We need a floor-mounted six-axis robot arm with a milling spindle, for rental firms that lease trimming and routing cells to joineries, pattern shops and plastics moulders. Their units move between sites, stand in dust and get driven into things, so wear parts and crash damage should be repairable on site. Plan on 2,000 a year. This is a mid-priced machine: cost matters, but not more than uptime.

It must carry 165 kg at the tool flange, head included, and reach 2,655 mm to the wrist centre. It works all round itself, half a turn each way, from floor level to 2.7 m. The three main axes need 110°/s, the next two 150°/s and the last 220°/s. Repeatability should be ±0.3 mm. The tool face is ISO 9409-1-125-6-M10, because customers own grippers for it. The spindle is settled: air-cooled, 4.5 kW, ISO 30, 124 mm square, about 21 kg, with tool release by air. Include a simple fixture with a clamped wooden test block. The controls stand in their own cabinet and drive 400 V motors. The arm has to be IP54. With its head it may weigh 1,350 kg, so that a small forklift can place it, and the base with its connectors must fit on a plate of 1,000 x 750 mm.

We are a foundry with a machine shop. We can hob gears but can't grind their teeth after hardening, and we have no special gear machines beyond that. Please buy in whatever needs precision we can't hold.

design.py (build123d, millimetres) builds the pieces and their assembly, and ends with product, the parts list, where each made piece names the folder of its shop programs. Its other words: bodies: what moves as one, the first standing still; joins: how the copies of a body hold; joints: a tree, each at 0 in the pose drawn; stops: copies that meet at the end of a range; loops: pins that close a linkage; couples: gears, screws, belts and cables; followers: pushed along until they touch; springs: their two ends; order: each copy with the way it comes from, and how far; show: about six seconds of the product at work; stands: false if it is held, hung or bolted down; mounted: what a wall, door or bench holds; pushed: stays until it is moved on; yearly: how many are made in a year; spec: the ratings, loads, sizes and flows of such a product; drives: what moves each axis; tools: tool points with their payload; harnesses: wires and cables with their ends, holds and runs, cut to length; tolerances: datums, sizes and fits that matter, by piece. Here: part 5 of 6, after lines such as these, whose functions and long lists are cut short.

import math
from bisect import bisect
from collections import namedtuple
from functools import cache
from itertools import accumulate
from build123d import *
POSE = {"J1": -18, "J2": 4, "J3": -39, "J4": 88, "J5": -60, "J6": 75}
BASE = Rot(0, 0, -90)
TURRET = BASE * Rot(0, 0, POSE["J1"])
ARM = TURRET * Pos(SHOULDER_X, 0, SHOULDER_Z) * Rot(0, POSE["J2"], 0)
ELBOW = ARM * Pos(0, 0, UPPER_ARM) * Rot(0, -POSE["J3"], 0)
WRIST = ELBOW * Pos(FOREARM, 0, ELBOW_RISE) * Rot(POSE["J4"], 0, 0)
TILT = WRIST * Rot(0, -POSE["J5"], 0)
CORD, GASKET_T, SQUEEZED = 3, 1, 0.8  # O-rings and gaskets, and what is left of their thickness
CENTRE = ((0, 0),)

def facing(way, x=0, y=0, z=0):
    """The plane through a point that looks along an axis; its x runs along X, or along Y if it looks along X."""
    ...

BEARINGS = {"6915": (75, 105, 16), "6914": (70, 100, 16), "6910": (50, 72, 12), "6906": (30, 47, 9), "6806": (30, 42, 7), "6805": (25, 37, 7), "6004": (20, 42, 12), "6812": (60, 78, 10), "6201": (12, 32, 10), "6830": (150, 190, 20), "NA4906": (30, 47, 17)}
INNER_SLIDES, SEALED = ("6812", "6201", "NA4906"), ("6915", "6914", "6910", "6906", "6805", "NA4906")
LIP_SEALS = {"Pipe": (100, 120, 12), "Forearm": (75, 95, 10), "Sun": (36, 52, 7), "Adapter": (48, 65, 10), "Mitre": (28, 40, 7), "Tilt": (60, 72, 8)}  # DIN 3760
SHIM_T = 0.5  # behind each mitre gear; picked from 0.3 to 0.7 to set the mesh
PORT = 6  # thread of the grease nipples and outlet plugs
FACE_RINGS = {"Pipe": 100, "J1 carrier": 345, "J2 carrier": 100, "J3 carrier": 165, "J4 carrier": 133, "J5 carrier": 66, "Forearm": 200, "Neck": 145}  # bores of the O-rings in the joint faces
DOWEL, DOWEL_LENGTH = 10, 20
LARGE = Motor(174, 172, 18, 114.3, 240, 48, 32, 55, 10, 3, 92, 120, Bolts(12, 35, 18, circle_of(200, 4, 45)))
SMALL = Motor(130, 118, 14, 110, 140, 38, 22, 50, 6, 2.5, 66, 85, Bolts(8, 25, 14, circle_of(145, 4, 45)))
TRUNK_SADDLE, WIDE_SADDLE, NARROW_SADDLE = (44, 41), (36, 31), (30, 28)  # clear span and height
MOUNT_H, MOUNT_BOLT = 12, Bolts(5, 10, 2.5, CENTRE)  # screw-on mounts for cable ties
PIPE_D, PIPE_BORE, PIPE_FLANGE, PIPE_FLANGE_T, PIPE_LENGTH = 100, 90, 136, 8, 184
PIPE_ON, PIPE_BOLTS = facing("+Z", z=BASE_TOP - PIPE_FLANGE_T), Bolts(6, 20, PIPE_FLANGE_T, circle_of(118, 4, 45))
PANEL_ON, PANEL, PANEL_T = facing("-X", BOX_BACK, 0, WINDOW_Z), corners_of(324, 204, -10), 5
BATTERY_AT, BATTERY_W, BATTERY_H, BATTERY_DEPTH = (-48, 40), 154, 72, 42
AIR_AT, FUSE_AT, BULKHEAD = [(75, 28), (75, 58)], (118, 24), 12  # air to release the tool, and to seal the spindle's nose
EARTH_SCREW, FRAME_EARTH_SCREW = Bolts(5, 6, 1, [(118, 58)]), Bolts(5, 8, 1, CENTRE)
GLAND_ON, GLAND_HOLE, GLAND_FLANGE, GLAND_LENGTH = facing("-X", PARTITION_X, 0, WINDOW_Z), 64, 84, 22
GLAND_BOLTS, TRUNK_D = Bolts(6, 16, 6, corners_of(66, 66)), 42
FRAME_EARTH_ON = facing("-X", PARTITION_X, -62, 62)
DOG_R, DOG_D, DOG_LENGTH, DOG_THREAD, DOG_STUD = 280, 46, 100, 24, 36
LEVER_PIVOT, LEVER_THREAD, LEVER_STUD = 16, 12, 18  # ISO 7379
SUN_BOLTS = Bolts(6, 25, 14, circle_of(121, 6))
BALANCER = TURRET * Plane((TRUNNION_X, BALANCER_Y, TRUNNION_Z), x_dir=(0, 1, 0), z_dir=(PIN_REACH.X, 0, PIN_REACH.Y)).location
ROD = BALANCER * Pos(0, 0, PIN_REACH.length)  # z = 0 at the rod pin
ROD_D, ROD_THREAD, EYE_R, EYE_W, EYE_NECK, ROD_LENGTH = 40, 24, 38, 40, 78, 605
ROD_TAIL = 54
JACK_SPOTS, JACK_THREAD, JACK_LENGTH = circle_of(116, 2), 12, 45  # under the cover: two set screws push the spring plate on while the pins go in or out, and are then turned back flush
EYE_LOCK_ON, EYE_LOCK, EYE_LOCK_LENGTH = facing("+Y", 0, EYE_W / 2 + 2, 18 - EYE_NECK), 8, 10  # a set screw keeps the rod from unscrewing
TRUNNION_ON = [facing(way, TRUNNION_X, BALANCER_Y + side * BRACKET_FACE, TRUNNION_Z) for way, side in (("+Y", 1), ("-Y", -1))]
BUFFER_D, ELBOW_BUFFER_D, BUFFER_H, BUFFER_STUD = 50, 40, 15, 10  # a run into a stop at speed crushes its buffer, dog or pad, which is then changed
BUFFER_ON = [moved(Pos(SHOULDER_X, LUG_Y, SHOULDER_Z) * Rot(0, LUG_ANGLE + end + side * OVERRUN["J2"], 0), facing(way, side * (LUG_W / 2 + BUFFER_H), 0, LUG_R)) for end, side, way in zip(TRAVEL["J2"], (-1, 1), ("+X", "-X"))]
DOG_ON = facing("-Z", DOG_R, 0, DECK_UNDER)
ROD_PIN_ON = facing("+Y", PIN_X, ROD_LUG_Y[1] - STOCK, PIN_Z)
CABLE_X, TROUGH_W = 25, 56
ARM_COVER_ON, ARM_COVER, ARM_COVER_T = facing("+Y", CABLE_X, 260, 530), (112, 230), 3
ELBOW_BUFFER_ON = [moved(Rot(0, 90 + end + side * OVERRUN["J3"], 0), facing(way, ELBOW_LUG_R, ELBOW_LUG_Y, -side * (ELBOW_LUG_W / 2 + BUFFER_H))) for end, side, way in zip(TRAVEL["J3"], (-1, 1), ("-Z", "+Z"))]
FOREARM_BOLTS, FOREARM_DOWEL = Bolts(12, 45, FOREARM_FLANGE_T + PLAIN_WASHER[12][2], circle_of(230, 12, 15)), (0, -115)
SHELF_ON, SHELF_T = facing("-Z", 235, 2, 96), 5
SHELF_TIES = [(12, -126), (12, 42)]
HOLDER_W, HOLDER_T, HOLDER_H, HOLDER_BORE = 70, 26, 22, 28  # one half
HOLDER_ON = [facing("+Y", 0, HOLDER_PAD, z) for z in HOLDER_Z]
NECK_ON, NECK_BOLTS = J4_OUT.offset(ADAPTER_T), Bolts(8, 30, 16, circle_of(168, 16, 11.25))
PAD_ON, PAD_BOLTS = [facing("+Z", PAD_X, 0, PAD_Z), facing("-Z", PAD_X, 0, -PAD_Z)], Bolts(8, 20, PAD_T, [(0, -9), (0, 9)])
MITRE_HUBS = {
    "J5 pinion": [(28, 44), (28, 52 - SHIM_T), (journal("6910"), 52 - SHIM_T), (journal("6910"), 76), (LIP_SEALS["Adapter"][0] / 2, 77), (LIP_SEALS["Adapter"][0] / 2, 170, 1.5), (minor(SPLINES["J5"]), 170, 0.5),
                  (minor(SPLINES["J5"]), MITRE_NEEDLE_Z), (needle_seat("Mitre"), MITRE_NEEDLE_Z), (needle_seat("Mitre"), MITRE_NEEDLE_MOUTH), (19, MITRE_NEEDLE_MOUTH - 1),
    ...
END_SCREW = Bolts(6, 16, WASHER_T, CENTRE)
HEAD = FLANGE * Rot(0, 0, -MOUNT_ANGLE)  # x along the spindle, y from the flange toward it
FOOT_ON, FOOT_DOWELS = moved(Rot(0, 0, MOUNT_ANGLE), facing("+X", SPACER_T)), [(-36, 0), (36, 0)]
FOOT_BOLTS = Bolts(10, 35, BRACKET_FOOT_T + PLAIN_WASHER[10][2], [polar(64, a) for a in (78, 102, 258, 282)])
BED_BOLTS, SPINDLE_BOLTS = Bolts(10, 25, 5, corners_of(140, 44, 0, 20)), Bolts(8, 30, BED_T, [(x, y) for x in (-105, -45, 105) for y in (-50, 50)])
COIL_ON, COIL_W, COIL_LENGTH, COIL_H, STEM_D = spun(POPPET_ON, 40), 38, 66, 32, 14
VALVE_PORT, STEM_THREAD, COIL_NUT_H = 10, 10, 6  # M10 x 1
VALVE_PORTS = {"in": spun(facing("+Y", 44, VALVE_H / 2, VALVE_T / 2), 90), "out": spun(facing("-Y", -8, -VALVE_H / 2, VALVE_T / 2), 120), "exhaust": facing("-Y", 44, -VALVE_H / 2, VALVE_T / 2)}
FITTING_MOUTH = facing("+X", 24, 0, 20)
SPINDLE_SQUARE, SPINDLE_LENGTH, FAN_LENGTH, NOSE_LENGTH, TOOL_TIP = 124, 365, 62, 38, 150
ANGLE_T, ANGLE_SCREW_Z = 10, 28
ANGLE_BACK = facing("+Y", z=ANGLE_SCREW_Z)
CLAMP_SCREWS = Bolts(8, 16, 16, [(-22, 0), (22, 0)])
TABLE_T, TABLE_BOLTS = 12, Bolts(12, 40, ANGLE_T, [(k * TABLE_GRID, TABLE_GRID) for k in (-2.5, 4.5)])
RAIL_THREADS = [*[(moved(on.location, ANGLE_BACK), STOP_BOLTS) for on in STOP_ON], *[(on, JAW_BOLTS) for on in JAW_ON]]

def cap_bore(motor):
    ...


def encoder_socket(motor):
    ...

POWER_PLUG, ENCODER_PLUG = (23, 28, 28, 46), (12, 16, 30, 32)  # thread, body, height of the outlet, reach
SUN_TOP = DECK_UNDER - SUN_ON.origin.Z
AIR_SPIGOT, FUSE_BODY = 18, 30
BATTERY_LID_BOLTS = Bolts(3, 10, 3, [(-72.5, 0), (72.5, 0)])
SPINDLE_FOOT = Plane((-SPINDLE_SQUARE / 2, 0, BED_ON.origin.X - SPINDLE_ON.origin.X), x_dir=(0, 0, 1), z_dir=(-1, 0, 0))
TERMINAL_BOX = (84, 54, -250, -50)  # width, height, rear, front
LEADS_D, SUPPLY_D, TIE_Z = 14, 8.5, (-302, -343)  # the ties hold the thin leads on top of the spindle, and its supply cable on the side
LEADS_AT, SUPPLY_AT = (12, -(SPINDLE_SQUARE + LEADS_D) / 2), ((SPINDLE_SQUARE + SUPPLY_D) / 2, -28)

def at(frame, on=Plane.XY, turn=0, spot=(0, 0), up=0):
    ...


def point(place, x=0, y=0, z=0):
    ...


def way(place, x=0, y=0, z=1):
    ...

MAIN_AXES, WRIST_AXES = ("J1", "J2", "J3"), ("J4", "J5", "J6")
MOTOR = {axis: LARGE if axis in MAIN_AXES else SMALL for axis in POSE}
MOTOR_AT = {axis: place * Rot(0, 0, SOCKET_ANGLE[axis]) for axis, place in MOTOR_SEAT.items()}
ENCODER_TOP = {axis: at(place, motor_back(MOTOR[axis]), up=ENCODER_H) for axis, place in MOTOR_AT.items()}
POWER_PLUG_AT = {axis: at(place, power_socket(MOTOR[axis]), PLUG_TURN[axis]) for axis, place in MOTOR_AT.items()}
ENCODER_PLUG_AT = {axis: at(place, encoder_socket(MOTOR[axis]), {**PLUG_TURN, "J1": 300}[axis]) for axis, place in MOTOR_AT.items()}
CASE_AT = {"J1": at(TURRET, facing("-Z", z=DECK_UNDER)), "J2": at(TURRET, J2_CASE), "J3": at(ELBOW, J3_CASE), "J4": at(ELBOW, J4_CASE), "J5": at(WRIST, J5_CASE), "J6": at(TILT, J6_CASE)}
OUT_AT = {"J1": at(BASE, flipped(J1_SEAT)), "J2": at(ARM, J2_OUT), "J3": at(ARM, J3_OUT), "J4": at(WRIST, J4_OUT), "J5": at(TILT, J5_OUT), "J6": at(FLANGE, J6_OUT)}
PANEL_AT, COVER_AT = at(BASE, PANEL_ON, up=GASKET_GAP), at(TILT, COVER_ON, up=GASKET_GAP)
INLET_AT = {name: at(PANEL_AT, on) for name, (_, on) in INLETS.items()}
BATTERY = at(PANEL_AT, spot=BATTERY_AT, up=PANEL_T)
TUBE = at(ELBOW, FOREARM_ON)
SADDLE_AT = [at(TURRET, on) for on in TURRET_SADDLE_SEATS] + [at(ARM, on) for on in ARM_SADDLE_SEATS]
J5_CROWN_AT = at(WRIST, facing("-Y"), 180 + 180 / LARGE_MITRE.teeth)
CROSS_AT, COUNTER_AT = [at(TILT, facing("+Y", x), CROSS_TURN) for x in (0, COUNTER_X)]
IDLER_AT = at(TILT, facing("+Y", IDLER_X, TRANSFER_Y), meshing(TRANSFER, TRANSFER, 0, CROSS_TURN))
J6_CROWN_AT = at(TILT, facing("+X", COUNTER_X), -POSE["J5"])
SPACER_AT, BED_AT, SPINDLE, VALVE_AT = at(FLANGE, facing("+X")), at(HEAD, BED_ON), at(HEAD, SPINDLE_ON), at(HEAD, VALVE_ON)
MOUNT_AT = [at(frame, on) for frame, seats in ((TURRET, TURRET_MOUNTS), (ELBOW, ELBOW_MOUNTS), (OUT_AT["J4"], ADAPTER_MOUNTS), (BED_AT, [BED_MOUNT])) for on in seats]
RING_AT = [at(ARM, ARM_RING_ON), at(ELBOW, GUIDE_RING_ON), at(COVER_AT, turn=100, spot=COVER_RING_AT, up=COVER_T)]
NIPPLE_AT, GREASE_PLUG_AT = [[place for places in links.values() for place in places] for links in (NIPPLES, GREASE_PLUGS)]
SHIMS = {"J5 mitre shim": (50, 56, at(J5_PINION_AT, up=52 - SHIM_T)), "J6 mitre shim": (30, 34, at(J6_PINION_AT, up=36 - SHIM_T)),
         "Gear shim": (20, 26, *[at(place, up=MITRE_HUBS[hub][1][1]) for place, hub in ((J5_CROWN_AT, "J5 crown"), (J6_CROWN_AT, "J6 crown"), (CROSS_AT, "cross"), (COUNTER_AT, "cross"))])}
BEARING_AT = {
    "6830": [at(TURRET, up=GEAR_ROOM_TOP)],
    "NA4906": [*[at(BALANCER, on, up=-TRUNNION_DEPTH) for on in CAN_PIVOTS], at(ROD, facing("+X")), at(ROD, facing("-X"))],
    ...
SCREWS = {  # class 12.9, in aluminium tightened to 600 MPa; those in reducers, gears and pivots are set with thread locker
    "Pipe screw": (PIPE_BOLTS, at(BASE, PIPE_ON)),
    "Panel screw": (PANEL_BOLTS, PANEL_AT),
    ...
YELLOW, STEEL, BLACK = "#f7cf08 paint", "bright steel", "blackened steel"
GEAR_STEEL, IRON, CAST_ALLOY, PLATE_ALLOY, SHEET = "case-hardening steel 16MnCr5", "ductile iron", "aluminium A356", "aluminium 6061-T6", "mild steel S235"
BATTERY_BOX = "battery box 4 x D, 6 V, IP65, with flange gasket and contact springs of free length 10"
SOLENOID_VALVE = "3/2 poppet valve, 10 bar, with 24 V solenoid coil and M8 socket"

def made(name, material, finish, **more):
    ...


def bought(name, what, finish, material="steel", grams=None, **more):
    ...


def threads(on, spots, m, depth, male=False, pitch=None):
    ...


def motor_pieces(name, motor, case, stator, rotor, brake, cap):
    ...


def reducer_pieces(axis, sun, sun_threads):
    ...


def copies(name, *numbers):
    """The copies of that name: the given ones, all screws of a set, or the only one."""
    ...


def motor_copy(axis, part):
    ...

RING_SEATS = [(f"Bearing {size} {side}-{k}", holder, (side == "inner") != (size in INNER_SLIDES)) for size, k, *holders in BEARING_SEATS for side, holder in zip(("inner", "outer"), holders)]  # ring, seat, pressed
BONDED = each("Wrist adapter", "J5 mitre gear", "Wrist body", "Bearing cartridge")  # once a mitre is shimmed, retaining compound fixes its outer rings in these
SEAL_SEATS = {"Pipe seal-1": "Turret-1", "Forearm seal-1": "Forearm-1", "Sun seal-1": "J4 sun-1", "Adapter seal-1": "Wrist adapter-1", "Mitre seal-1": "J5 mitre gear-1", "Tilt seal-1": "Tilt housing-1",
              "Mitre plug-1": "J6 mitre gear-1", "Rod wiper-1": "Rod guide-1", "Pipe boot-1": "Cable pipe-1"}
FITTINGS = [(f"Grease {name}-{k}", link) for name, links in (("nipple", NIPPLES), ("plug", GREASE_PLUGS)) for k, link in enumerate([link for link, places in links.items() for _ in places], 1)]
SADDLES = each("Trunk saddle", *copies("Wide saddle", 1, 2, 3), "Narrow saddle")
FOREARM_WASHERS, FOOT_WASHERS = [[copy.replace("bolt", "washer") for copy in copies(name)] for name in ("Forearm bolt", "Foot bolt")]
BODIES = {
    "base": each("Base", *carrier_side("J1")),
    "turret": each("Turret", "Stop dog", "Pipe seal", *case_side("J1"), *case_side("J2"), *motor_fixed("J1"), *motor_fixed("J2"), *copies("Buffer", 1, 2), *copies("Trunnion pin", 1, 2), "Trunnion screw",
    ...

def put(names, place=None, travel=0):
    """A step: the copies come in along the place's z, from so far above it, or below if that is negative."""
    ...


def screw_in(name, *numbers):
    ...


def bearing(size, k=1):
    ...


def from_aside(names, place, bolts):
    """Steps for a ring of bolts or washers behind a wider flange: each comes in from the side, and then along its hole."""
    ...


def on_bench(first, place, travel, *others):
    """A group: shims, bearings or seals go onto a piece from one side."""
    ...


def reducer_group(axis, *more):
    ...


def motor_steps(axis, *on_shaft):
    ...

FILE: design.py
def plug_steps(*axes):
    return [put(f"{name} plug-{axis[1]}", places[axis], 15) for axis in axes for name, places in (("Encoder", ENCODER_PLUG_AT), ("Power", POWER_PLUG_AT))]


def crown_steps(axis, place, k):
    group = reducer_group(axis, f"{axis} input shaft")
    return {**group, "steps": group["steps"] + [put(name, place, -40) for name in (f"Gear shim-{k}", f"{axis} crown gear", f"Gear washer-{k}", f"Gear end screw-{k}")]}


def stroke(seconds, *angles):
    return {"move": dict(zip([*POSE, "spindle"], angles)), "seconds": seconds}


UP = Location()
ORDER = [
    put("Base"), put("Stop lever", UP, 40), put("Lever screw", UP, 60), put("Pipe O-ring", UP, 40), put("Cable pipe", UP, 40), screw_in("Pipe screw"),
    reducer_group("J1", "J1 sun"), put("@J1 reducer", UP, 220), screw_in("J1 carrier bolt"),
    on_bench("Centre gear", UP, 40, bearing("6830")), put("@centre gear", UP, 100), screw_in("Sun screw"),
    on_bench("Turret", UP, -50, "Stop dog"), put("@turret", UP, 220), screw_in("J1 case bolt"), put("Pipe seal", UP, 40),
    *motor_steps("J1", "J1 pinion", "J1 pinion washer", "J1 draw bolt"),
    *[put(f"Buffer-{k}", at(TURRET, on), 25) for k, on in enumerate(BUFFER_ON, 1)],
    reducer_group("J2"), put("@J2 reducer", CASE_AT["J2"], 60), screw_in("J2 case bolt"),
    put("Upper arm", OUT_AT["J2"], 90), screw_in("J2 carrier bolt"),
    *motor_steps("J2", "J2 input gear", "Input draw bolt-1"),
    {"group": "balancer", "steps": [
        put("Balancer lid"), put("Rod guide", BALANCER, 110), screw_in("Guide screw"), put("Rod wiper", BALANCER, 20), put("Balancer rod", BALANCER, 680), put("Rod eye", BALANCER, 50), put("Eye set screw", at(ROD, EYE_LOCK_ON), 20),
        *[put(bearing("NA4906", k), BEARING_AT["NA4906"][k - 1], 40) for k in (3, 4)], *[put(f"Eye spacer-{k}", BEARING_AT["NA4906"][k + 1], 20) for k in (1, 2)],
        # A press holds the springs short until the housing is on, and then the jack screws do
        put("Inner spring", BALANCER, -600), put("Outer spring", BALANCER, -600), put("Spring plate", BALANCER, -80), put("Rod nut", BALANCER, -40),
        put("Balancer housing", BALANCER, -600), screw_in("Lid bolt"), put(copies("Jack screw", 1, 2), BALANCER, -60),
        *[put(names, BEARING_AT["NA4906"][k - 1], 30) for k in (1, 2) for names in (bearing("NA4906", k), f"Trunnion washer-{k}")]]},
    {"put": ["@balancer"], "path": [[-130 * v for v in way(BALANCER)], [0, 0, 300]]},
    *[step for k, on in enumerate(TRUNNION_ON) for step in (put(f"Trunnion pin-{k + 1}", at(TURRET, on), 75), screw_in("Trunnion screw", *range(4 * k + 1, 4 * k + 5)))],
    put("Rod pin", at(ARM, ROD_PIN_ON), 115), screw_in("Rod pin screw"), put("Balancer cover", BALANCER, -20), screw_in("Balancer cover screw"),
    reducer_group("J3"),
    {"group": "elbow", "steps": [put("Elbow housing"), put("@J3 reducer", CASE_AT["J3"], 60), screw_in("J3 case bolt"), put("Cable shelf", at(ELBOW, SHELF_ON), 20), screw_in("Shelf screw"),
                                 *[put(f"Elbow buffer-{k}", at(ELBOW, on), 25) for k, on in enumerate(ELBOW_BUFFER_ON, 1)]]},
    put("@elbow", CASE_AT["J3"], -130), screw_in("J3 carrier bolt"),
    *motor_steps("J3", "J3 input gear", "Input draw bolt-2"),
    on_bench("J4 wheel", TUBE, 70, bearing("6915"), bearing("6914")), on_bench("J5 wheel", TUBE, 40, bearing("6910"), bearing("6910", 4)),
    {"group": "j6 wheel", "steps": [put("J6 wheel"), put(bearing("6906"), TUBE, 20), put(bearing("6805"), TUBE, -20)]},
    {"group": "forearm", "steps": [put("Forearm"), put("Forearm seal", TUBE, 60), *[put(f"@j{k} wheel", TUBE, -70) for k in (4, 5, 6)]]},
    put("Tail spring", TUBE, 170), put(["Diamond pin-7", "Forearm O-ring"], TUBE, 20), put("@forearm", TUBE, 160),
    *from_aside(FOREARM_WASHERS, TUBE, FOREARM_BOLTS), *from_aside(copies("Forearm bolt"), TUBE, FOREARM_BOLTS),
    *[step for k, axis in ((1, "J4"), (3, "J6"), (2, "J5")) for step in motor_steps(axis, f"{axis} pinion", f"Pinion washer-{k}", f"{axis} draw bolt")],
    put("J4 shaft", TUBE, 750), reducer_group("J4", "J4 sun"), put("@J4 reducer", TUBE, 80), screw_in("J4 case bolt"), put("Sun seal", TUBE, 50),
    put("J5 shaft", TUBE, 880), put("J6 shaft", TUBE, 990),
    on_bench("Wrist adapter", TUBE, 50, "Adapter seal"), put("@wrist adapter", TUBE, 150), screw_in("J4 carrier bolt"),
    {"group": "j5 mitre gear", "steps": [put("J5 mitre gear"), put("Mitre needle bearing", TUBE, 120), *[put(names, TUBE, -130) for names in ("J5 mitre shim", bearing("6910", 2), bearing("6910", 3))]]},
    put("@j5 mitre gear", TUBE, 140), put("Mitre seal", TUBE, 40),
    on_bench("J6 mitre gear", TUBE, -110, "J6 mitre shim", bearing("6806", 1), bearing("6806", 2)), put("@j6 mitre gear", TUBE, 130), put("Mitre plug", TUBE, 20),
    *[on_bench(f"Cross mitre gear-{k}", CROSS_AT, 70, f"Gear shim-{k + 2}", bearing("6004", 2 * k - 1), bearing("6004", 2 * k)) for k in (1, 2)],
    crown_steps("J5", J5_CROWN_AT, 1), crown_steps("J6", J6_CROWN_AT, 2),
    {"group": "wrist body", "steps": [put("Wrist body"), put("Neck O-ring", TUBE, -20), put("Journal sleeve", CROSS_AT, 40), put("Cross needle bearing", CROSS_AT, -160), put("@cross mitre gear 1", CROSS_AT, -190)]},
    put("@wrist body", TUBE, 210),
    *from_aside(copies("Neck bolt"), OUT_AT["J4"], NECK_BOLTS),
    *[step for k, on in enumerate(PAD_ON, 1) for step in (put(f"Stop pad-{k}", at(WRIST, on), 50), screw_in("Pad screw", 2 * k - 1, 2 * k))],
    put("@J5 reducer", CASE_AT["J5"], 70), screw_in("J5 case bolt"),
    {"group": "counter shaft", "steps": [put("Bearing cartridge"), put("@cross mitre gear 2", COUNTER_AT, -80)]},
    {"group": "idler", "steps": [put("Idler gear"), put(bearing("6201"), IDLER_AT, -20), put("Idler circlip", IDLER_AT, -10)]},
    {"group": "tilt housing", "steps": [put("Tilt housing"), put("Tilt seal", CROSS_AT, 60), put(bearing("6812"), CROSS_AT, 60), put("Idler pin", CROSS_AT, 60), put("@counter shaft", CROSS_AT, 100), screw_in("Cartridge screw")]},
    put("@tilt housing", CROSS_AT, 230), put(copies("Dowel", 3, 4), CROSS_AT, -20), put("Side plate", CROSS_AT, -30), screw_in("J5 carrier bolt"), screw_in("Leg bolt"),
    put(copies("Gear washer", 5, 6), CROSS_AT, 40), screw_in("Keeper screw"), put("@idler", CROSS_AT, 40), put("Pin circlip", CROSS_AT, 20),
    put(copies("Transfer gear", 1, 2), CROSS_AT, 60), put(copies("Gear washer", 3, 4), CROSS_AT, 20), screw_in("Gear end screw", 3, 4),
    put("Wrist gasket", CROSS_AT, 20), put("Wrist cover", CROSS_AT, 20), screw_in("Wrist cover screw"),
    put("@J6 reducer", SPACER_AT, 50), screw_in("J6 case bolt"), put("Tool flange", SPACER_AT, 30), screw_in("J6 carrier bolt"),
    *[put(f"Grease {name}-{k}", place, 15) for name, places in (("nipple", NIPPLE_AT), ("plug", GREASE_PLUG_AT)) for k, place in enumerate(places, 1)],
    put("Diamond pin-8", SPACER_AT, 20), put("Tool spacer", SPACER_AT, 30), screw_in("Tool bolt"), put(copies("Dowel", 1, 2), SPACER_AT, 20),
    {"group": "milling head", "steps": [
        put("Spindle bracket"), put("Spindle bed", BED_AT, 20), screw_in("Bed bolt"), put("Valve block", VALVE_AT, 15), screw_in("Valve screw"),
        *[put(name, at(VALVE_AT, COIL_ON), 45) for name in ("Valve coil", "Coil nut")], *[put(copy, at(VALVE_AT, on), 15) for copy, on in zip(("Air fitting-1", "Air fitting-2", "Silencer"), VALVE_PORTS.values())],
        put(["Spindle body", "Spindle nose", "Spindle button", "Spindle cowl", "Spindle terminal box", "Spindle shaft"], BED_AT, 30), screw_in("Spindle bolt"), put("Tool holder", SPINDLE, 60), put("Cutter", SPINDLE, 45)]},
    put("@milling head", SPACER_AT, 30), *[step for names in (FOOT_WASHERS, copies("Foot bolt")) for step in from_aside(names, at(HEAD, FOOT_ON), FOOT_BOLTS)],
    *plug_steps(*MAIN_AXES, "J4", "J6"),
    {"group": "panel", "steps": [
        put("Connector panel"), put([*copies("Air inlet", 1, 2), "Fuse holder"], PANEL_AT, 40), put(copies("Bulkhead nut", 1, 2, 3), PANEL_AT, -40), screw_in("Earth screw"), put(["Power inlet", *copies("Inlet", 1, 2)], PANEL_AT, 20),
        screw_in("Power inlet screw"), screw_in("Inlet screw"), put(["Battery box", *copies("Cell spring", 1, 2, 3, 4)], PANEL_AT, 20), screw_in("Battery box screw"),
        *[put(cell, PANEL_AT, 50) for cell in copies("Cell", 1, 2, 3, 4)], put("Battery lid", PANEL_AT, 15), screw_in("Battery lid screw")]},
    put("Panel gasket", PANEL_AT, 20), screw_in("Frame earth screw"),
    *[step for k, place in enumerate(MOUNT_AT, 1) for step in (put(f"Tie mount-{k}", place, 20), screw_in("Mount screw", k))],
    put(copies("Hose holder", 1, 3, 5), at(TUBE, HOLDER_ON[0]), 30), *[put(f"Guide ring-{k}", place, 15) for k, place in enumerate(RING_AT, 1)],
    # The harness is laid here; gland, boot, panel, saddles, cover, guides and ties close over it
    put("Trunk gland", PANEL_AT, 260), put("Gland screw", PANEL_AT, 260), put("Pipe boot", UP, 30),
    put("@panel", PANEL_AT, 40), screw_in("Panel screw"),
    *[step for k, place in enumerate(SADDLE_AT, 1) for step in (put(SADDLES[k - 1], place, 50), screw_in("Saddle screw", 2 * k - 1, 2 * k))],
    put("Arm cover", at(ARM, ARM_COVER_ON), 20), screw_in("Arm cover screw"),
    put(copies("Hose holder", 2, 4, 6), at(TUBE, HOLDER_ON[0]), 30), screw_in("Holder screw"), {"put": copies("Spindle tie", 1, 2), "in_place": "tied"},
    *[put(name, Rot(90, 0, 0), 400) for name in ("Fixture table", "Fixture rail", copies("Rail stop", 1, 2), copies("Work jaw", 1, 2))],
    screw_in("Rail end screw", 1, 2), screw_in("Rail end screw", 3, 4), screw_in("Table bolt"), put(copies("Table washer", 1, 2), UP, -30), put(copies("Table nut", 1, 2), UP, -30),
    screw_in("Jaw screw"), put("Work block", Rot(0, 90, 0), 200), screw_in("Clamp screw"),
]

# ================================================================ Wiring
# The cabinet stands apart, and its leads end at the three inlets on the base. Its stop buttons drop the contactors
# ahead of the servo amplifier and the spindle's inverter, and with them the brake supply, so that all six brakes close.
#   400 V three-phase, six-axis servo amplifier: J1 11 A, J2 16 A, J3 13 A (36 A peak), J4 to J6 6 A (16 A peak); power inlet, one cable to each motor
#   90 V DC, the amplifier's brake output: 0.5 A a brake; two cores of each motor's cable
#   5 V DC, the amplifier's encoder input: 0.1 A an encoder, with its data pair; signal inlet (2 x 25 poles), one screened cable to each cap, and its leads to the encoder
#   6 V DC, four D cells on the panel, behind a 250 mA fuse: 0.15 mA an encoder keeps its turn count with the cabinet off, for 22 months in all, and it reports low cells; one core of its cable
#   380 V three-phase, the inverter: spindle 10 A; 24 V DC, the cabinet's outputs: fan 0.8 A, valve 0.2 A, sensors; spindle inlet (6 and 12 poles)
#   The cabinet's inputs: thermal switch, tool clamped, drawbar open, standstill. The inverter runs only with the tool clamped, and the valve opens only at standstill
#   Earth: a wire each to the panel and the base, and a core to every motor and the spindle
# The lines that rise through J1 are torsion cable for 360 degrees a metre each way, and lie loose in their sleeve; the boot keeps them off the pipe's wall, and they twist in the bow above it
ARM_BUNDLE_D, DRESS_D, HOSE_D = 29, 18, 8
MAIN_AMPS = {"J1": 11, "J2": 16, "J3": 13}  # at the rated torques
SIGNALS = [("+5V", "red", 0.1), ("GND", "black", 0.1), ("A", "white", 0.02), ("B", "green", 0.02), ("+6V", "orange", 0.00015)]
M23_PINS, M8_PINS = (1, 2, 6, 3, 4, 5), (1, 3)  # U, V, W, the leading earth contact, and the brake; plus and minus
EARTH_PIN, BRAKE_PIN = 25, 29  # the power inlet: J1 to J3 on its 40 A modules, then J4 to J6 and two earths on those for 16 A, and the brakes on the one for 250 V


def hold(copy, place, up, how="tie"):
    return {how: copy, "at": point(place, z=up), "along": way(place, 0, 1, 0)}


def tie(k, d):
    return hold(f"Tie mount-{k}", MOUNT_AT[k - 1], MOUNT_H + d / 2)


def end(copy, by, place, **more):
    return {"on": copy, "by": by, "at": point(place), "out": way(place), "row": way(place, 1, 0, 0), **more}


def motor_ends(axis):
    plugs = (("power", "case", "M23 6", POWER_PLUG_AT, POWER_PLUG), ("encoder", "cap", "M12 8", ENCODER_PLUG_AT, ENCODER_PLUG))
    return {f"{axis} {name}": end(motor_copy(axis, part), by, at(places[axis], facing("+X", reach, 0, high)), drawn=f"{name.title()} plug-{axis[1]}", keyed=f"marked {axis}, and by its length")
            for name, part, by, places, (_, _, high, reach) in plugs}


def led(frame, *points):
    return [point(frame, *p) for p in points]


def pins_from(first, count=8):
    return list(range(first, first + count))


def cable(kind, d, start, start_pins, finish, finish_pins, cores):
    return {"kind": kind, "d": d, "from": start, "to": finish, "cores": [[net, str(a), str(b), colour, amps] for a, b, (net, colour, amps) in zip(start_pins, finish_pins, cores)]}


def phases(name, amps):
    return [(f"{name} U", "brown", amps), (f"{name} V", "black", amps), (f"{name} W", "grey", amps), ("PE", "green-yellow", 0)]


def motor_cables(axis):
    k = int(axis[1]) - 1
    kind, d, amps = ("6x4 torsion robot cable", 12.5, MAIN_AMPS[axis]) if axis in MAIN_AXES else ("6x1.5 torsion robot cable", 9.5, 6)
    brake = [(f"{axis} brake+", "red 0.75 mm2", 0.5), (f"{axis} brake-", "blue 0.75 mm2", 0.5)]
    signals = [(f"{axis} {net}" if net in ("A", "B") else net, *core) for net, *core in SIGNALS]
    return [cable(kind, d, "power", pins_from(4 * k + 1, 4) + pins_from(BRAKE_PIN + 2 * k, 2), f"{axis} power", M23_PINS, phases(axis, amps) + brake),
            cable("5x0.25 screened torsion robot cable", 5.8, "signal", pins_from(6 * k + 1), f"{axis} encoder", pins_from(1), signals)]


def encoder_leads(axis):
    motor = MOTOR[axis]
    inside = facing("-X", cap_bore(motor) / 2, 0, encoder_socket(motor).origin.Z)
    return {"name": f"{axis} encoder leads", "after": motor_copy(axis, "cap O-ring"),
            "ends": {"encoder": end(motor_copy(axis, "encoder"), "JST GH 5", at(ENCODER_TOP[axis], turn=90, spot=(-22, -6))), "socket": end(motor_copy(axis, "cap"), "lead", at(MOTOR_AT[axis], inside), pitch=1.2)},
            "runs": [["encoder", 105 if motor is LARGE else 90, *led(ENCODER_TOP[axis], (-18, 14, 14), (0, 24, 13), (14, 8, 10)), "socket"]],
            "wires": [[net, f"encoder.{k}", f"socket.{k}", f"AWG28 {colour}", amps] for k, (net, colour, amps) in enumerate(SIGNALS, 1)]}


def sleeved(*via):
    return {"via": list(via), "cover": "grey sleeve"}


def tied(*via):
    return {"via": list(via), "cover": "ties"}


COIL_TOP = at(VALVE_AT, COIL_ON, spot=(-30, 0), up=COIL_H)
GUIDED = [point(RING_AT[1], z=31), *led(ELBOW, (340, -35, 380), (410, -5, 345)), *[point(at(TUBE, on), z=HOLDER_H) for on in HOLDER_ON]]
TERMINALS = at(SPINDLE, facing("-Z", 10, (SPINDLE_SQUARE + TERMINAL_BOX[1]) / 2, TERMINAL_BOX[2]))
HARNESSES = [{
    "name": "Robot harness",
    "after": "Guide ring-3",
    "ends": {
        **{name: end(copy, f"heavy-duty {pins}", at(INLET_AT[name], facing("-Z", z=-10)), amps=amps, keyed="coding pins", fitted_in_place=True)
           for name, copy, pins, amps in (("power", "Power inlet-1", 40, 40), ("spindle", "Inlet-1", 15, 16), ("signal", "Inlet-2", 36, 4))},
        **{name: end(f"Air inlet-{k + 1}", "fitting", at(PANEL_AT, facing("-Z", *AIR_AT[k], PANEL_T - AIR_SPIGOT))) for k, name in enumerate(("air", "seal air"))},
        "earth": {"on": "Earth screw-1", "by": "ring M5", "at": point(PANEL_AT, *EARTH_SCREW.spots[0]), "out": [0, 0, 1], "row": way(PANEL_AT, z=-1)},
        "frame earth": {"on": "Frame earth screw-1", "by": "ring M5", "at": point(at(BASE, FRAME_EARTH_ON)), "out": way(BASE, 0, -1, 0), "row": way(PANEL_AT)},
        "fuse": end("Fuse holder-1", "solder", at(PANEL_AT, facing("-Z", *FUSE_AT, PANEL_T - FUSE_BODY)), pitch=5),
        "battery": end("Battery box-1", "solder", at(BATTERY, facing("-Z", z=-8)), pitch=5),
        **{name: entry for axis in POSE for name, entry in motor_ends(axis).items()},
        "spindle power": end("Spindle terminal box-1", "M23 6", at(TERMINALS, spot=(22, 0))),
        "spindle signal": end("Spindle terminal box-1", "M12 8", at(TERMINALS, spot=(-8, 0))),
        "spindle air": end("Spindle terminal box-1", "fitting", at(TERMINALS, spot=(-30, 12))),
        "fan": end("Spindle terminal box-1", "M8 3", at(TERMINALS, spot=(-30, -10))),
        "valve": end("Valve coil-1", "M8 3", COIL_TOP, exit=way(COIL_TOP, 0, -1, 0)),
        "valve air": end("Air fitting-1", "fitting", at(at(VALVE_AT, VALVE_PORTS["in"]), FITTING_MOUTH)),
    },
    "holds": {
        "base": {"by": "Trunk gland-1", "at": point(at(BASE, GLAND_ON), z=GLAND_BOLTS.grip / 2), "along": way(BASE, 1, 0, 0)},
        "boot": {"by": "Pipe boot-1", "at": point(at(BASE, PIPE_ON), z=PIPE_LENGTH + 6), "along": way(BASE)},
        "cells": {"at": point(PANEL_AT, 110, 40, -95), "along": way(PANEL_AT)},
        "pad": tie(1, 18), "motor plate": tie(2, 24), "wrist": tie(3, DRESS_D), "wrist air": tie(4, HOSE_D), "head": tie(5, DRESS_D),
        **{name: hold(SADDLES[k], SADDLE_AT[k], high / 2, "by")
           for k, (name, (_, high)) in enumerate((("turret", TRUNK_SADDLE), ("cheek", WIDE_SADDLE), ("deck", WIDE_SADDLE), ("arm foot", WIDE_SADDLE), ("arm head", NARROW_SADDLE)))},
        **{name: hold("Cable shelf-1", at(ELBOW, SHELF_ON, spot=spot), SHELF_T + ARM_BUNDLE_D / 2 + 1) for name, spot in zip(("shelf left", "shelf right"), SHELF_TIES)},
        **{name: {"by": "Spindle tie-1", "at": point(SPINDLE, *spot, TIE_Z[0]), "along": way(SPINDLE)} for name, spot in (("spindle top", LEADS_AT), ("spindle side", SUPPLY_AT))},
    },
    "runs": [
        tied("power", 215, "base"), tied("signal", 240, "base"), ["spindle", 200, "base"], ["air", 265, "base"], ["seal air", 270, "base"],
        ["earth", 265, "power"], ["frame earth", 235, "power"], tied("battery", 200, "cells"), tied("fuse", 75, "cells", 95, "signal"),
        sleeved("base", 550, *led(BASE, (-200, 0, 120), (-110, 0, 115), (-25, 0, 170), (0, 0, 280)), "boot", 900, *led(TURRET, (5, -10, 730), (-112, -35, 870), (-230, -58, 730)), "turret"),
        ["turret", 375, *led(TURRET, (-215, -85, 460), (-160, -145, 450), (-125, -170, 530)), "J1 power"],
        ["turret", 420, *led(TURRET, (-205, -75, 480), (-135, -85, 490), (-95, -80, 580), (-98, -90, 650)), "J1 encoder"],
        tied("turret", 470, *led(TURRET, (-228, -100, 450), (-195, -200, 430), (-110, -275, 430)), "pad"),
        ["pad", 305, *led(TURRET, (140, -272, 480)), "J2 power"], ["pad", 335, *led(TURRET, (140, -305, 495)), "J2 encoder"],
        tied("turret", 940, *led(TURRET, (-260, -70, 460), (-370, -70, 440), (-455, 20, 390), (-465, 150, 350), (-455, 290, 390), (-380, 365, 470)), "cheek", 305, "deck"),
        sleeved("deck", 710, *led(TURRET, (190, 375, 440), (320, 335, 600), (345, 295, 780)), "arm foot", 605, *led(ARM, (CABLE_X, 238, 410), (CABLE_X, 230, 530), (CABLE_X, 238, 650)), "arm head"),
        sleeved("arm head", 760, *led(ARM, (20, 315, 905), (60, 420, 900), (160, 435, 895), (230, 335, 950), (245, 230, 985)), "shelf left"),
        tied("shelf left", 170, "shelf right", 220, *led(ELBOW, (225, -145, 105)), "motor plate"),
        ["shelf right", 400, *led(ELBOW, (235, -130, 30), (170, -165, -90)), "J3 power"], ["shelf right", 430, *led(ELBOW, (235, -150, 40), (160, -220, -75)), "J3 encoder"],
        ["motor plate", 200, *led(ELBOW, (50, -187, 160)), "J4 power"], ["motor plate", 255, *led(ELBOW, (10, -172, 165)), "J4 encoder"],
        ["motor plate", 590, *led(ELBOW, (20, -175, 170), (-100, -140, 185), (-175, -50, 185), (-130, 40, 180)), "J5 power"], ["motor plate", 540, *led(ELBOW, (10, -165, 185), (-100, -125, 205), (-165, -40, 205), (-130, 40, 205)), "J5 encoder"],
        ["motor plate", 375, *led(ELBOW, (40, -215, 122), (-50, -225, 110), (-85, -175, 105)), "J6 power"], ["motor plate", 440, *led(ELBOW, (30, -230, 135), (-80, -235, 115), (-125, -165, 105)), "J6 encoder"],
        # The head's cables and its hose slide through the rings and the three guides: J3 and J4 draw on their bow beside the upper arm, whose weight pulls them back
        tied("arm foot", 3250, *led(ARM, (0, 310, 320), (-130, 400, 320), (-320, 500, 390), (-330, 580, 600), (-110, 540, 760), (110, 400, 840)), point(RING_AT[0], z=31), *led(ARM, (250, 140, 870), (380, 160, 950)),
             *led(ELBOW, (330, 170, 280), (290, 100, 370)), *GUIDED, *led(ELBOW, (880, 10, 345), (990, 30, 345)), "wrist"),
        ["arm foot", 2500, *led(ARM, (35, 320, 320), (30, 440, 360), (50, 570, 470), (110, 600, 650), (200, 510, 850), (300, 370, 1010)),
         *led(ELBOW, (270, 220, 300), (265, 100, 385)), *GUIDED, *led(ELBOW, (880, -20, 340), (980, -90, 305)), "wrist air"],
        # J5 and J6 draw on a loop of each that hangs behind the wrist
        tied("wrist", 1320, point(RING_AT[2], z=31), *led(TILT, (215, 115, -30), (255, 60, 75), (265, -50, 120), (260, -180, 160), (270, -170, 280), (300, -40, 220)), *led(SPINDLE, (-115, -75, -90)), "head"),
        ["wrist air", 1000, *led(WRIST, (-170, -70, 100), (-120, -170, 20), (-70, -260, -80), (-40, -240, -200), (-10, -120, -280), (70, -20, -320)), "valve air"],
        ["head", 230, *led(SPINDLE, (-20, -80, -150), (8, -70, -220)), "spindle top"],
        ["head", 290, *led(SPINDLE, (10, -78, -155), (64, -58, -220)), "spindle side"],
        ["spindle side", 290, *led(SPINDLE, (67, -28, -345), (62, -10, -400), (48, 40, -420), (35, 82, -380)), "spindle power"],
        ["spindle top", 420, *led(SPINDLE, (12, -67, -343), (35, -68, -395), (72, -30, -425), (70, 45, -410), (25, 84, -365)), "spindle signal"],
        ["spindle top", 450, *led(SPINDLE, (12, -67, -343), (25, -64, -405), (40, -25, -450), (25, 45, -445), (-10, 84, -380)), "fan"],
        ["spindle top", 470, *led(SPINDLE, (12, -67, -343), (25, -64, -405), (45, -20, -445), (30, 55, -435), (-10, 96, -360)), "spindle air"],
        ["head", 255, *led(SPINDLE, (-25, -85, -110), (-10, -75, -60), (-45, -68, -25)), "valve"],
    ],
    "wires": [["PE", f"power.{EARTH_PIN}", "earth.1", "4 mm2 green-yellow"], ["PE", f"power.{EARTH_PIN + 1}", "frame earth.1", "4 mm2 green-yellow"], ["cells", "battery.1", "fuse.1", "AWG22 red", 0.0009],
              *[[net, source, f"signal.{6 * k + pin}", f"AWG24 {colour}", 0.00015] for k in range(6) for net, source, pin, colour in (("+6V", "fuse.2", 5, "red"), ("GND", "battery.2", 2, "black"))]],
    "cables": [
        *[line for axis in POSE for line in motor_cables(axis)],
        cable("4x1.5 screened torsion robot cable grey", SUPPLY_D, "spindle", pins_from(1), "spindle power", M23_PINS, phases("spindle", 10)),
        cable("7x0.34 torsion robot cable", 6.4, "spindle", pins_from(5), "spindle signal", pins_from(1),
              [("0V", "blue", 0.05), ("sensors+", "brown", 0.05), ("thermal 1", "white", 0.02), ("thermal 2", "black", 0.02), ("clamped", "green", 0.01), ("open", "yellow", 0.01), ("standstill", "grey", 0.01)]),
        cable("2x0.5 torsion robot cable grey", 5, "spindle", pins_from(12), "fan", M8_PINS, [("fan+", "brown", 0.8), ("fan-", "blue", 0.8)]),
        cable("2x0.5 torsion robot cable", 5, "spindle", pins_from(14), "valve", M8_PINS, [("valve+", "brown", 0.2), ("valve-", "blue", 0.2)]),
        {"kind": "PU hose 8x5 black", "d": HOSE_D, "from": "air", "to": "valve air"},
        {"kind": "PU hose 8x5 black", "d": HOSE_D, "from": "seal air", "to": "spindle air"},
    ],
}, {
    "name": "Spindle air",
    "ends": {"valve": end("Air fitting-2", "fitting", at(at(VALVE_AT, VALVE_PORTS["out"]), FITTING_MOUTH)), "spindle": end("Spindle body-1", "fitting", at(SPINDLE, facing("+Y", -25, SPINDLE_SQUARE / 2, -25)))},
    "runs": [["valve", 190, *led(HEAD, (110, 165, 75), (80, 205, 115), (55, 220, 100)), "spindle"]],
    "cables": [{"kind": "PU hose 8x5 black", "d": HOSE_D, "from": "valve", "to": "spindle"}],
}, *[encoder_leads(axis) for axis in POSE]]

product = {
    "name": "Six-axis industrial robot, 165 kg, with milling spindle",
    "yearly": 2000,
    "pieces": {
        **made("Base", "cast iron", "#35383b paint"), **made("Connector panel", SHEET, "#35383b paint"), **made("Cable pipe", "steel C45", BLACK),
        **made("Turret", IRON, YELLOW, threads=threads(DOG_ON, CENTRE, DOG_THREAD, DOG_STUD + 5)),
        **made("Upper arm", IRON, YELLOW), **made("Arm cover", SHEET, YELLOW), **made("Trunk saddle", SHEET, YELLOW), **made("Wide saddle", SHEET, YELLOW), **made("Narrow saddle", SHEET, YELLOW), **made("Cable shelf", SHEET, YELLOW),
        **made("Balancer housing", IRON, YELLOW), **made("Balancer lid", IRON, YELLOW), **made("Balancer cover", SHEET, YELLOW), **made("Rod guide", "phosphor bronze", "bronze"), **made("Eye spacer", "phosphor bronze", "bronze"),
        **made("Panel gasket", "rubber NBR", "black rubber"), **made("Wrist gasket", "rubber NBR", "black rubber"),
        **made("Balancer rod", "alloy steel 42CrMo4", "chrome", threads=threads(facing("-Z", z=-ROD_TAIL), CENTRE, ROD_THREAD, ROD_TAIL - 6, True) + threads(facing("+Z", z=ROD_LENGTH + 32), CENTRE, ROD_THREAD, 26, True)),
        **made("Rod eye", IRON, BLACK, threads=threads(facing("-Z", z=-EYE_NECK), CENTRE, ROD_THREAD, 37)),
        **made("Spring plate", "steel C45", BLACK), **made("Outer spring", "spring steel", BLACK), **made("Inner spring", "spring steel", BLACK),
        **made("Trunnion pin", "alloy steel 42CrMo4", BLACK), **made("Rod pin", "alloy steel 42CrMo4", BLACK),
        **made("Elbow housing", CAST_ALLOY, YELLOW), **made("Forearm", CAST_ALLOY, YELLOW),
        **made("Wrist adapter", IRON, YELLOW), **made("Wrist body", IRON, YELLOW), **made("Tilt housing", CAST_ALLOY, YELLOW), **made("Side plate", IRON, YELLOW), **made("Wrist cover", PLATE_ALLOY, YELLOW),
        **made("Bearing cartridge", "steel C45", STEEL), **made("Idler pin", "alloy steel 42CrMo4", STEEL), **made("Tool flange", "steel C45", "nickel"),
        **made("Stop lever", SHEET, BLACK), **made("Stop pad", "steel C45", BLACK),
        **made("Stop dog", "alloy steel 42CrMo4", BLACK, threads=threads(facing("+Z", z=DOG_STUD), CENTRE, DOG_THREAD, DOG_STUD - 6, True)),
        **made("Tool spacer", PLATE_ALLOY, "aluminium"), **made("Spindle bracket", CAST_ALLOY, "aluminium"), **made("Spindle bed", PLATE_ALLOY, "dark grey paint"),
        **{name: entry for axis in WRIST_AXES for name, entry in made(f"{axis} shaft", "alloy steel 42CrMo4", STEEL).items()},
        **{gear: made(gear, GEAR_STEEL, STEEL)[gear] for gear in ("Centre gear", "J1 pinion", "J4 pinion", "J5 pinion", "J6 pinion", "J4 wheel", "J5 wheel", "J6 wheel", "J5 mitre gear", "J5 crown gear",
                                                                  "J6 mitre gear", "J6 crown gear", "Cross mitre gear", "Transfer gear", "Idler gear")},
        **motor_pieces("Main motor", LARGE, 6700, 9800, 7600, 3100, 280), **motor_pieces("Wrist motor", SMALL, 2700, 2400, 2800, 1400, 110),
        **reducer_pieces("J1", "J1 sun", threads(facing("-Z", z=SUN_TOP), SUN_BOLTS.spots, SUN_BOLTS.m, 16)),
        **reducer_pieces("J2", "J2 input gear", []), **reducer_pieces("J3", "J3 input gear", []), **reducer_pieces("J4", "J4 sun", []),
        **{name: entry for axis in ("J5", "J6") for name, entry in reducer_pieces(axis, f"{axis} input shaft", threads(facing("-Z", z=MITRE_HUBS[f"{axis} crown"][-1][1] + 0.5), CENTRE, END_SCREW.m, 17.5)).items()},
        **{f"Bearing {size} {side}": {"bought": f"{'needle roller' if size.startswith('NA') else 'ball'} bearing {size}{'-2RS' * (size in SEALED)}, {bore} x {d} x {width}", "finish": STEEL, "material": "bearing steel"}
           for size, (bore, d, width) in BEARINGS.items() for side in ("inner", "outer")},
        **{name: {"bought": f"ISO4762 M{bolts.m}x{bolts.length}", "finish": BLACK} for name, (bolts, *_) in SCREWS.items()},

        **bought("Diamond pin", f"diamond locating pin {DOWEL} x {DOWEL_LENGTH}, hardened", "steel"),
        "Dowel": {"bought": f"ISO2338 {DOWEL}x{DOWEL_LENGTH}"}, "Rod nut": {"bought": f"ISO7040 M{ROD_THREAD}"}, "Eye set screw": {"bought": f"ISO4026 M{EYE_LOCK}x{EYE_LOCK_LENGTH}"}, "Bulkhead nut": {"bought": f"ISO4035 M{BULKHEAD}"},
        **{f"{name} O-ring": {"bought": f"ORING {bore}x{CORD}"} for name, bore in FACE_RINGS.items()},
        **bought("Trunnion washer", "bronze thrust washer 30.2 x 46.8 x 4", "bronze", "phosphor bronze"),
        "Jack screw": {"bought": f"ISO4026 M{JACK_THREAD}x{JACK_LENGTH}"}, **bought("Rod wiper", "press-in rod wiper 40 x 50 x 5, nbr", "black rubber", "rubber"),
        **bought("Idler circlip", "bore circlip DIN 472 32 x 1.2, groove 33.7 x 1.3", BLACK, "spring steel", flexible=True),
        **bought("Pin circlip", "shaft circlip DIN 471 12 x 1, groove 11.5 x 1.1", BLACK, "spring steel", flexible=True),
        **bought("Grease plug", "screw plug M6, hexagon socket, with thread sealant", "zinc steel", threads=threads(Plane.XY, CENTRE, PORT, 6, True)),
        **bought("Fuse holder", "panel fuse holder with fuse 5 x 20, T 250 mA", "black plastic", "PBT-GF30", threads=threads(Plane.XY, CENTRE, BULKHEAD, 14, True)),
        **bought("J1 pinion washer", "shaft end washer 8.4 x 40 x 4", STEEL), **bought("Pinion washer", "hardened shaft end washer 8.4 x 28 x 6", STEEL), **bought("Gear washer", "washer ISO 7094 6.6 x 22 x 2", STEEL),
        **{f"{name} seal": {"bought": f"spring-loaded lip seal for grease DIN 3760 A {bore} x {d} x {width}, nbr", "finish": "black rubber", "material": "rubber", "grams": grams}
           for (name, (bore, d, width)), grams in zip(LIP_SEALS.items(), (91, 55, 16, 30, 10, 22))},
        **{name: bought(name, f"shim ring {bore} x {d} x {SHIM_T}, steel", STEEL)[name] for name, (bore, d, *_) in SHIMS.items()},
        **bought("Mitre plug", "bore sealing cap 20 x 4, nbr", "black rubber", "rubber"),
        **bought("Mitre needle bearing", "needle roller bearing RNA4904-2RS, 25 x 37 x 17, greased for life", STEEL, "bearing steel"),
        **bought("Cross needle bearing", "drawn cup needle roller bearing HK2512, 25 x 32 x 12", STEEL, "bearing steel"),
        **bought("Journal sleeve", "hardened and plunge-ground inner ring IR 55 x 60 x 25", STEEL, "bearing steel"),
        **bought("Tail spring", "nested wave spring 36.6 x 32, 3 turns, free length 4.5, 400 N at 3", STEEL, "spring steel", 6),
        "Forearm washer": {"bought": f"ISO7089 M{FOREARM_BOLTS.m}", "finish": BLACK}, "Foot washer": {"bought": f"ISO7089 M{FOOT_BOLTS.m}", "finish": BLACK},
        **{name: bought(name, f"polyurethane stop buffer {d} x {BUFFER_H}, 92 Shore A, with M10 stud", "black rubber", "polyurethane rubber", grams, threads=threads(Plane.XY, CENTRE, BUFFER_STUD, 14, True))[name]
           for name, d, grams in (("Buffer", BUFFER_D, 80), ("Elbow buffer", ELBOW_BUFFER_D, 55))},
        **bought("Grease nipple", "grease nipple M6, DIN 71412 A, straight", "zinc steel", threads=threads(Plane.XY, CENTRE, PORT, 5.5, True)),
        **bought("Power plug", "M23 angled motor plug, 6 poles, 630 V 28 A", "black plastic", "zinc", 130, threads=threads(facing("-Z", z=-9), CENTRE, POWER_PLUG[0], 9, pitch=1)),
        **bought("Encoder plug", "M12 angled screened plug, 8 poles", "black plastic", "zinc", 35, threads=threads(facing("-Z", z=-9), CENTRE, ENCODER_PLUG[0], 9, pitch=1)),
        **bought("Power inlet", "heavy-duty bulkhead connector 24B with flange gasket, IP65; modules 3 x 4 poles 40 A 830 V, 2 x 8 poles 16 A 400 V, 12 poles 10 A 250 V", "grey paint", "aluminium", 420),
        **bought("Inlet", "heavy-duty bulkhead connector 6B with flange gasket, IP65, and two modules", "grey paint", "aluminium", 180),
        **bought("Trunk gland", "split flange cable gland 42, aluminium, with rubber liner and gasket, IP65", "aluminium", "aluminium"),
        **bought("Pipe boot", "split dust grommet 90 x 44, nbr", "black rubber", "rubber"),
        **bought("Lever screw", "shoulder screw 16 x 25, M12, ISO 7379, 12.9", BLACK, threads=threads(Plane.XY, CENTRE, LEVER_THREAD, LEVER_STUD, True)),
        **bought("Cell spring", BATTERY_BOX, "nickel", "spring steel"),
        **bought("Battery box", BATTERY_BOX, "black plastic", "ABS", 130, threads=threads(Plane.XY.offset(BATTERY_DEPTH), BATTERY_LID_BOLTS.spots, BATTERY_LID_BOLTS.m, 10)),
        **bought("Battery lid", "lid with moulded seal for battery box 4 x D, IP65", "black plastic", "ABS", 40), **bought("Cell", "alkaline cell D, LR20, 1.5 V", "zinc steel", grams=140),
        **bought("Spindle tie", "cable tie 7.6 x 550", "black plastic", "PA66"), **bought("Tie mount", "screw-on cable tie mount M5", "black plastic", "PA6"),
        **bought("Guide ring", "bridle ring 44 with M5 stud", "zinc steel", threads=threads(Plane.XY, CENTRE, MOUNT_BOLT.m, 7, True)),
        **bought("Air inlet", "bulkhead air fitting M12 for 8 mm hose", "nickel", "brass", threads=threads(Plane.XY, CENTRE, BULKHEAD, AIR_SPIGOT, True)),
        **bought("Hose holder", "hose guide half 28, polypropylene", "#f58230 plastic", "PP", 22),
        **{name: entry for part, finish, grams, holes in (("body", "#dcd8cc paint", 12500, threads(SPINDLE_FOOT, SPINDLE_BOLTS.spots, SPINDLE_BOLTS.m, 18)), ("nose", BLACK, 1500, []), ("cowl", "dark grey paint", 800, []),
                                                          ("terminal box", "black paint", 600, []), ("button", "#2f7a2a plastic", 10, []), ("shaft", STEEL, 5500, []))
           for name, entry in bought(f"Spindle {part}", "air-cooled milling spindle motor 380 V 4.5 kW, 18000 rpm, ISO 30, with spring drawbar, push-button air release, and sensors for clamped, open and standstill", finish, grams=grams, threads=holes).items()},
        **bought("Tool holder", "collet chuck ISO 30 ER25 with pull stud", STEEL), **bought("Cutter", "carbide router cutter 12, bull nose", STEEL),
        **bought("Valve block", SOLENOID_VALVE, "black paint", "aluminium", 700, threads=[thread for on in VALVE_PORTS.values() for thread in threads(on, CENTRE, VALVE_PORT, 9, pitch=1)]
                 + threads(COIL_ON.offset(COIL_H + COIL_NUT_H), CENTRE, STEM_THREAD, COIL_NUT_H + 1, True, 1)),
        **bought("Valve coil", SOLENOID_VALVE, "#4d5266 plastic", "PBT-GF30", 220), **bought("Coil nut", SOLENOID_VALVE, "black plastic", "PA66", threads=threads(Plane.XY.offset(COIL_NUT_H), CENTRE, STEM_THREAD, COIL_NUT_H, pitch=1)),
        **bought("Air fitting", "push-in swivel elbow M10 x 1 for 8 mm air hose", "nickel", "brass", threads=threads(Plane.XY, CENTRE, VALVE_PORT, 7, True, 1)),
        **bought("Silencer", "sintered air silencer M10 x 1", "bronze", "phosphor bronze", threads=threads(Plane.XY, CENTRE, VALVE_PORT, 7, True, 1)),
        **bought("Fixture table", "fixture table 950 x 1000, 16 mm holes on a 50 grid", "#54473a paint", prop=True),
        **bought("Fixture rail", "aluminium slot profile 150 x 50", "aluminium", "aluminium", 2500,
                 threads=[thread for on, bolts in RAIL_THREADS for thread in threads(on, bolts.spots, bolts.m, 13)]),
        "Table washer": {"bought": f"ISO7089 M{TABLE_BOLTS.m}"}, "Table nut": {"bought": f"ISO4032 M{TABLE_BOLTS.m}"},
        **bought("Rail stop", "table stop angle 90", BLACK), **bought("Work jaw", "clamping angle 76", "#2f6b2a paint", threads=threads(ANGLE_BACK.offset(ANGLE_T), CLAMP_SCREWS.spots, CLAMP_SCREWS.m, ANGLE_T)),
        **bought("Work block", "beech blank", "beech", "beech"),
    },
    "bodies": {name: members + [copy for copy, holder, _ in RING_SEATS if holder in members] + [copy for copy, link in FITTINGS if link == name] for name, members in BODIES.items()},
    "joins": [
        *[[copy, holder, "press" if pressed else "glue"] for copy, holder, pressed in RING_SEATS if pressed or (holder in BONDED and "outer" in copy)],
        *[[f"Diamond pin-{axis[1]}", f"{axis} reducer carrier-1", "press"] for axis in POSE], ["Diamond pin-7", "Elbow housing-1", "press"], ["Diamond pin-8", "Tool flange-1", "press"],
        *[[f"Dowel-{k}", f"{holder}-1", "press"] for k, holder in enumerate(["Tool spacer", "Tool spacer", "Tilt housing", "Tilt housing"], 1)],
        *[[copy, holder, "press"] for copy, holder in SEAL_SEATS.items()], ["Journal sleeve-1", "Wrist body-1", "press"], ["Idler pin-1", "Tilt housing-1", "press"],
        ["Mitre needle bearing-1", "J5 mitre gear-1", "press"], ["Cross needle bearing-1", "Wrist body-1", "press"],
        *[[copy, "Battery box-1", "press"] for copy in copies("Cell spring", 1, 2, 3, 4)],
        ["Tool holder-1", "Spindle shaft-1", "press"], ["Cutter-1", "Tool holder-1", "press"], *[[copy, "Spindle body-1", "tie"] for copy in copies("Spindle tie", 1, 2)],
    ],
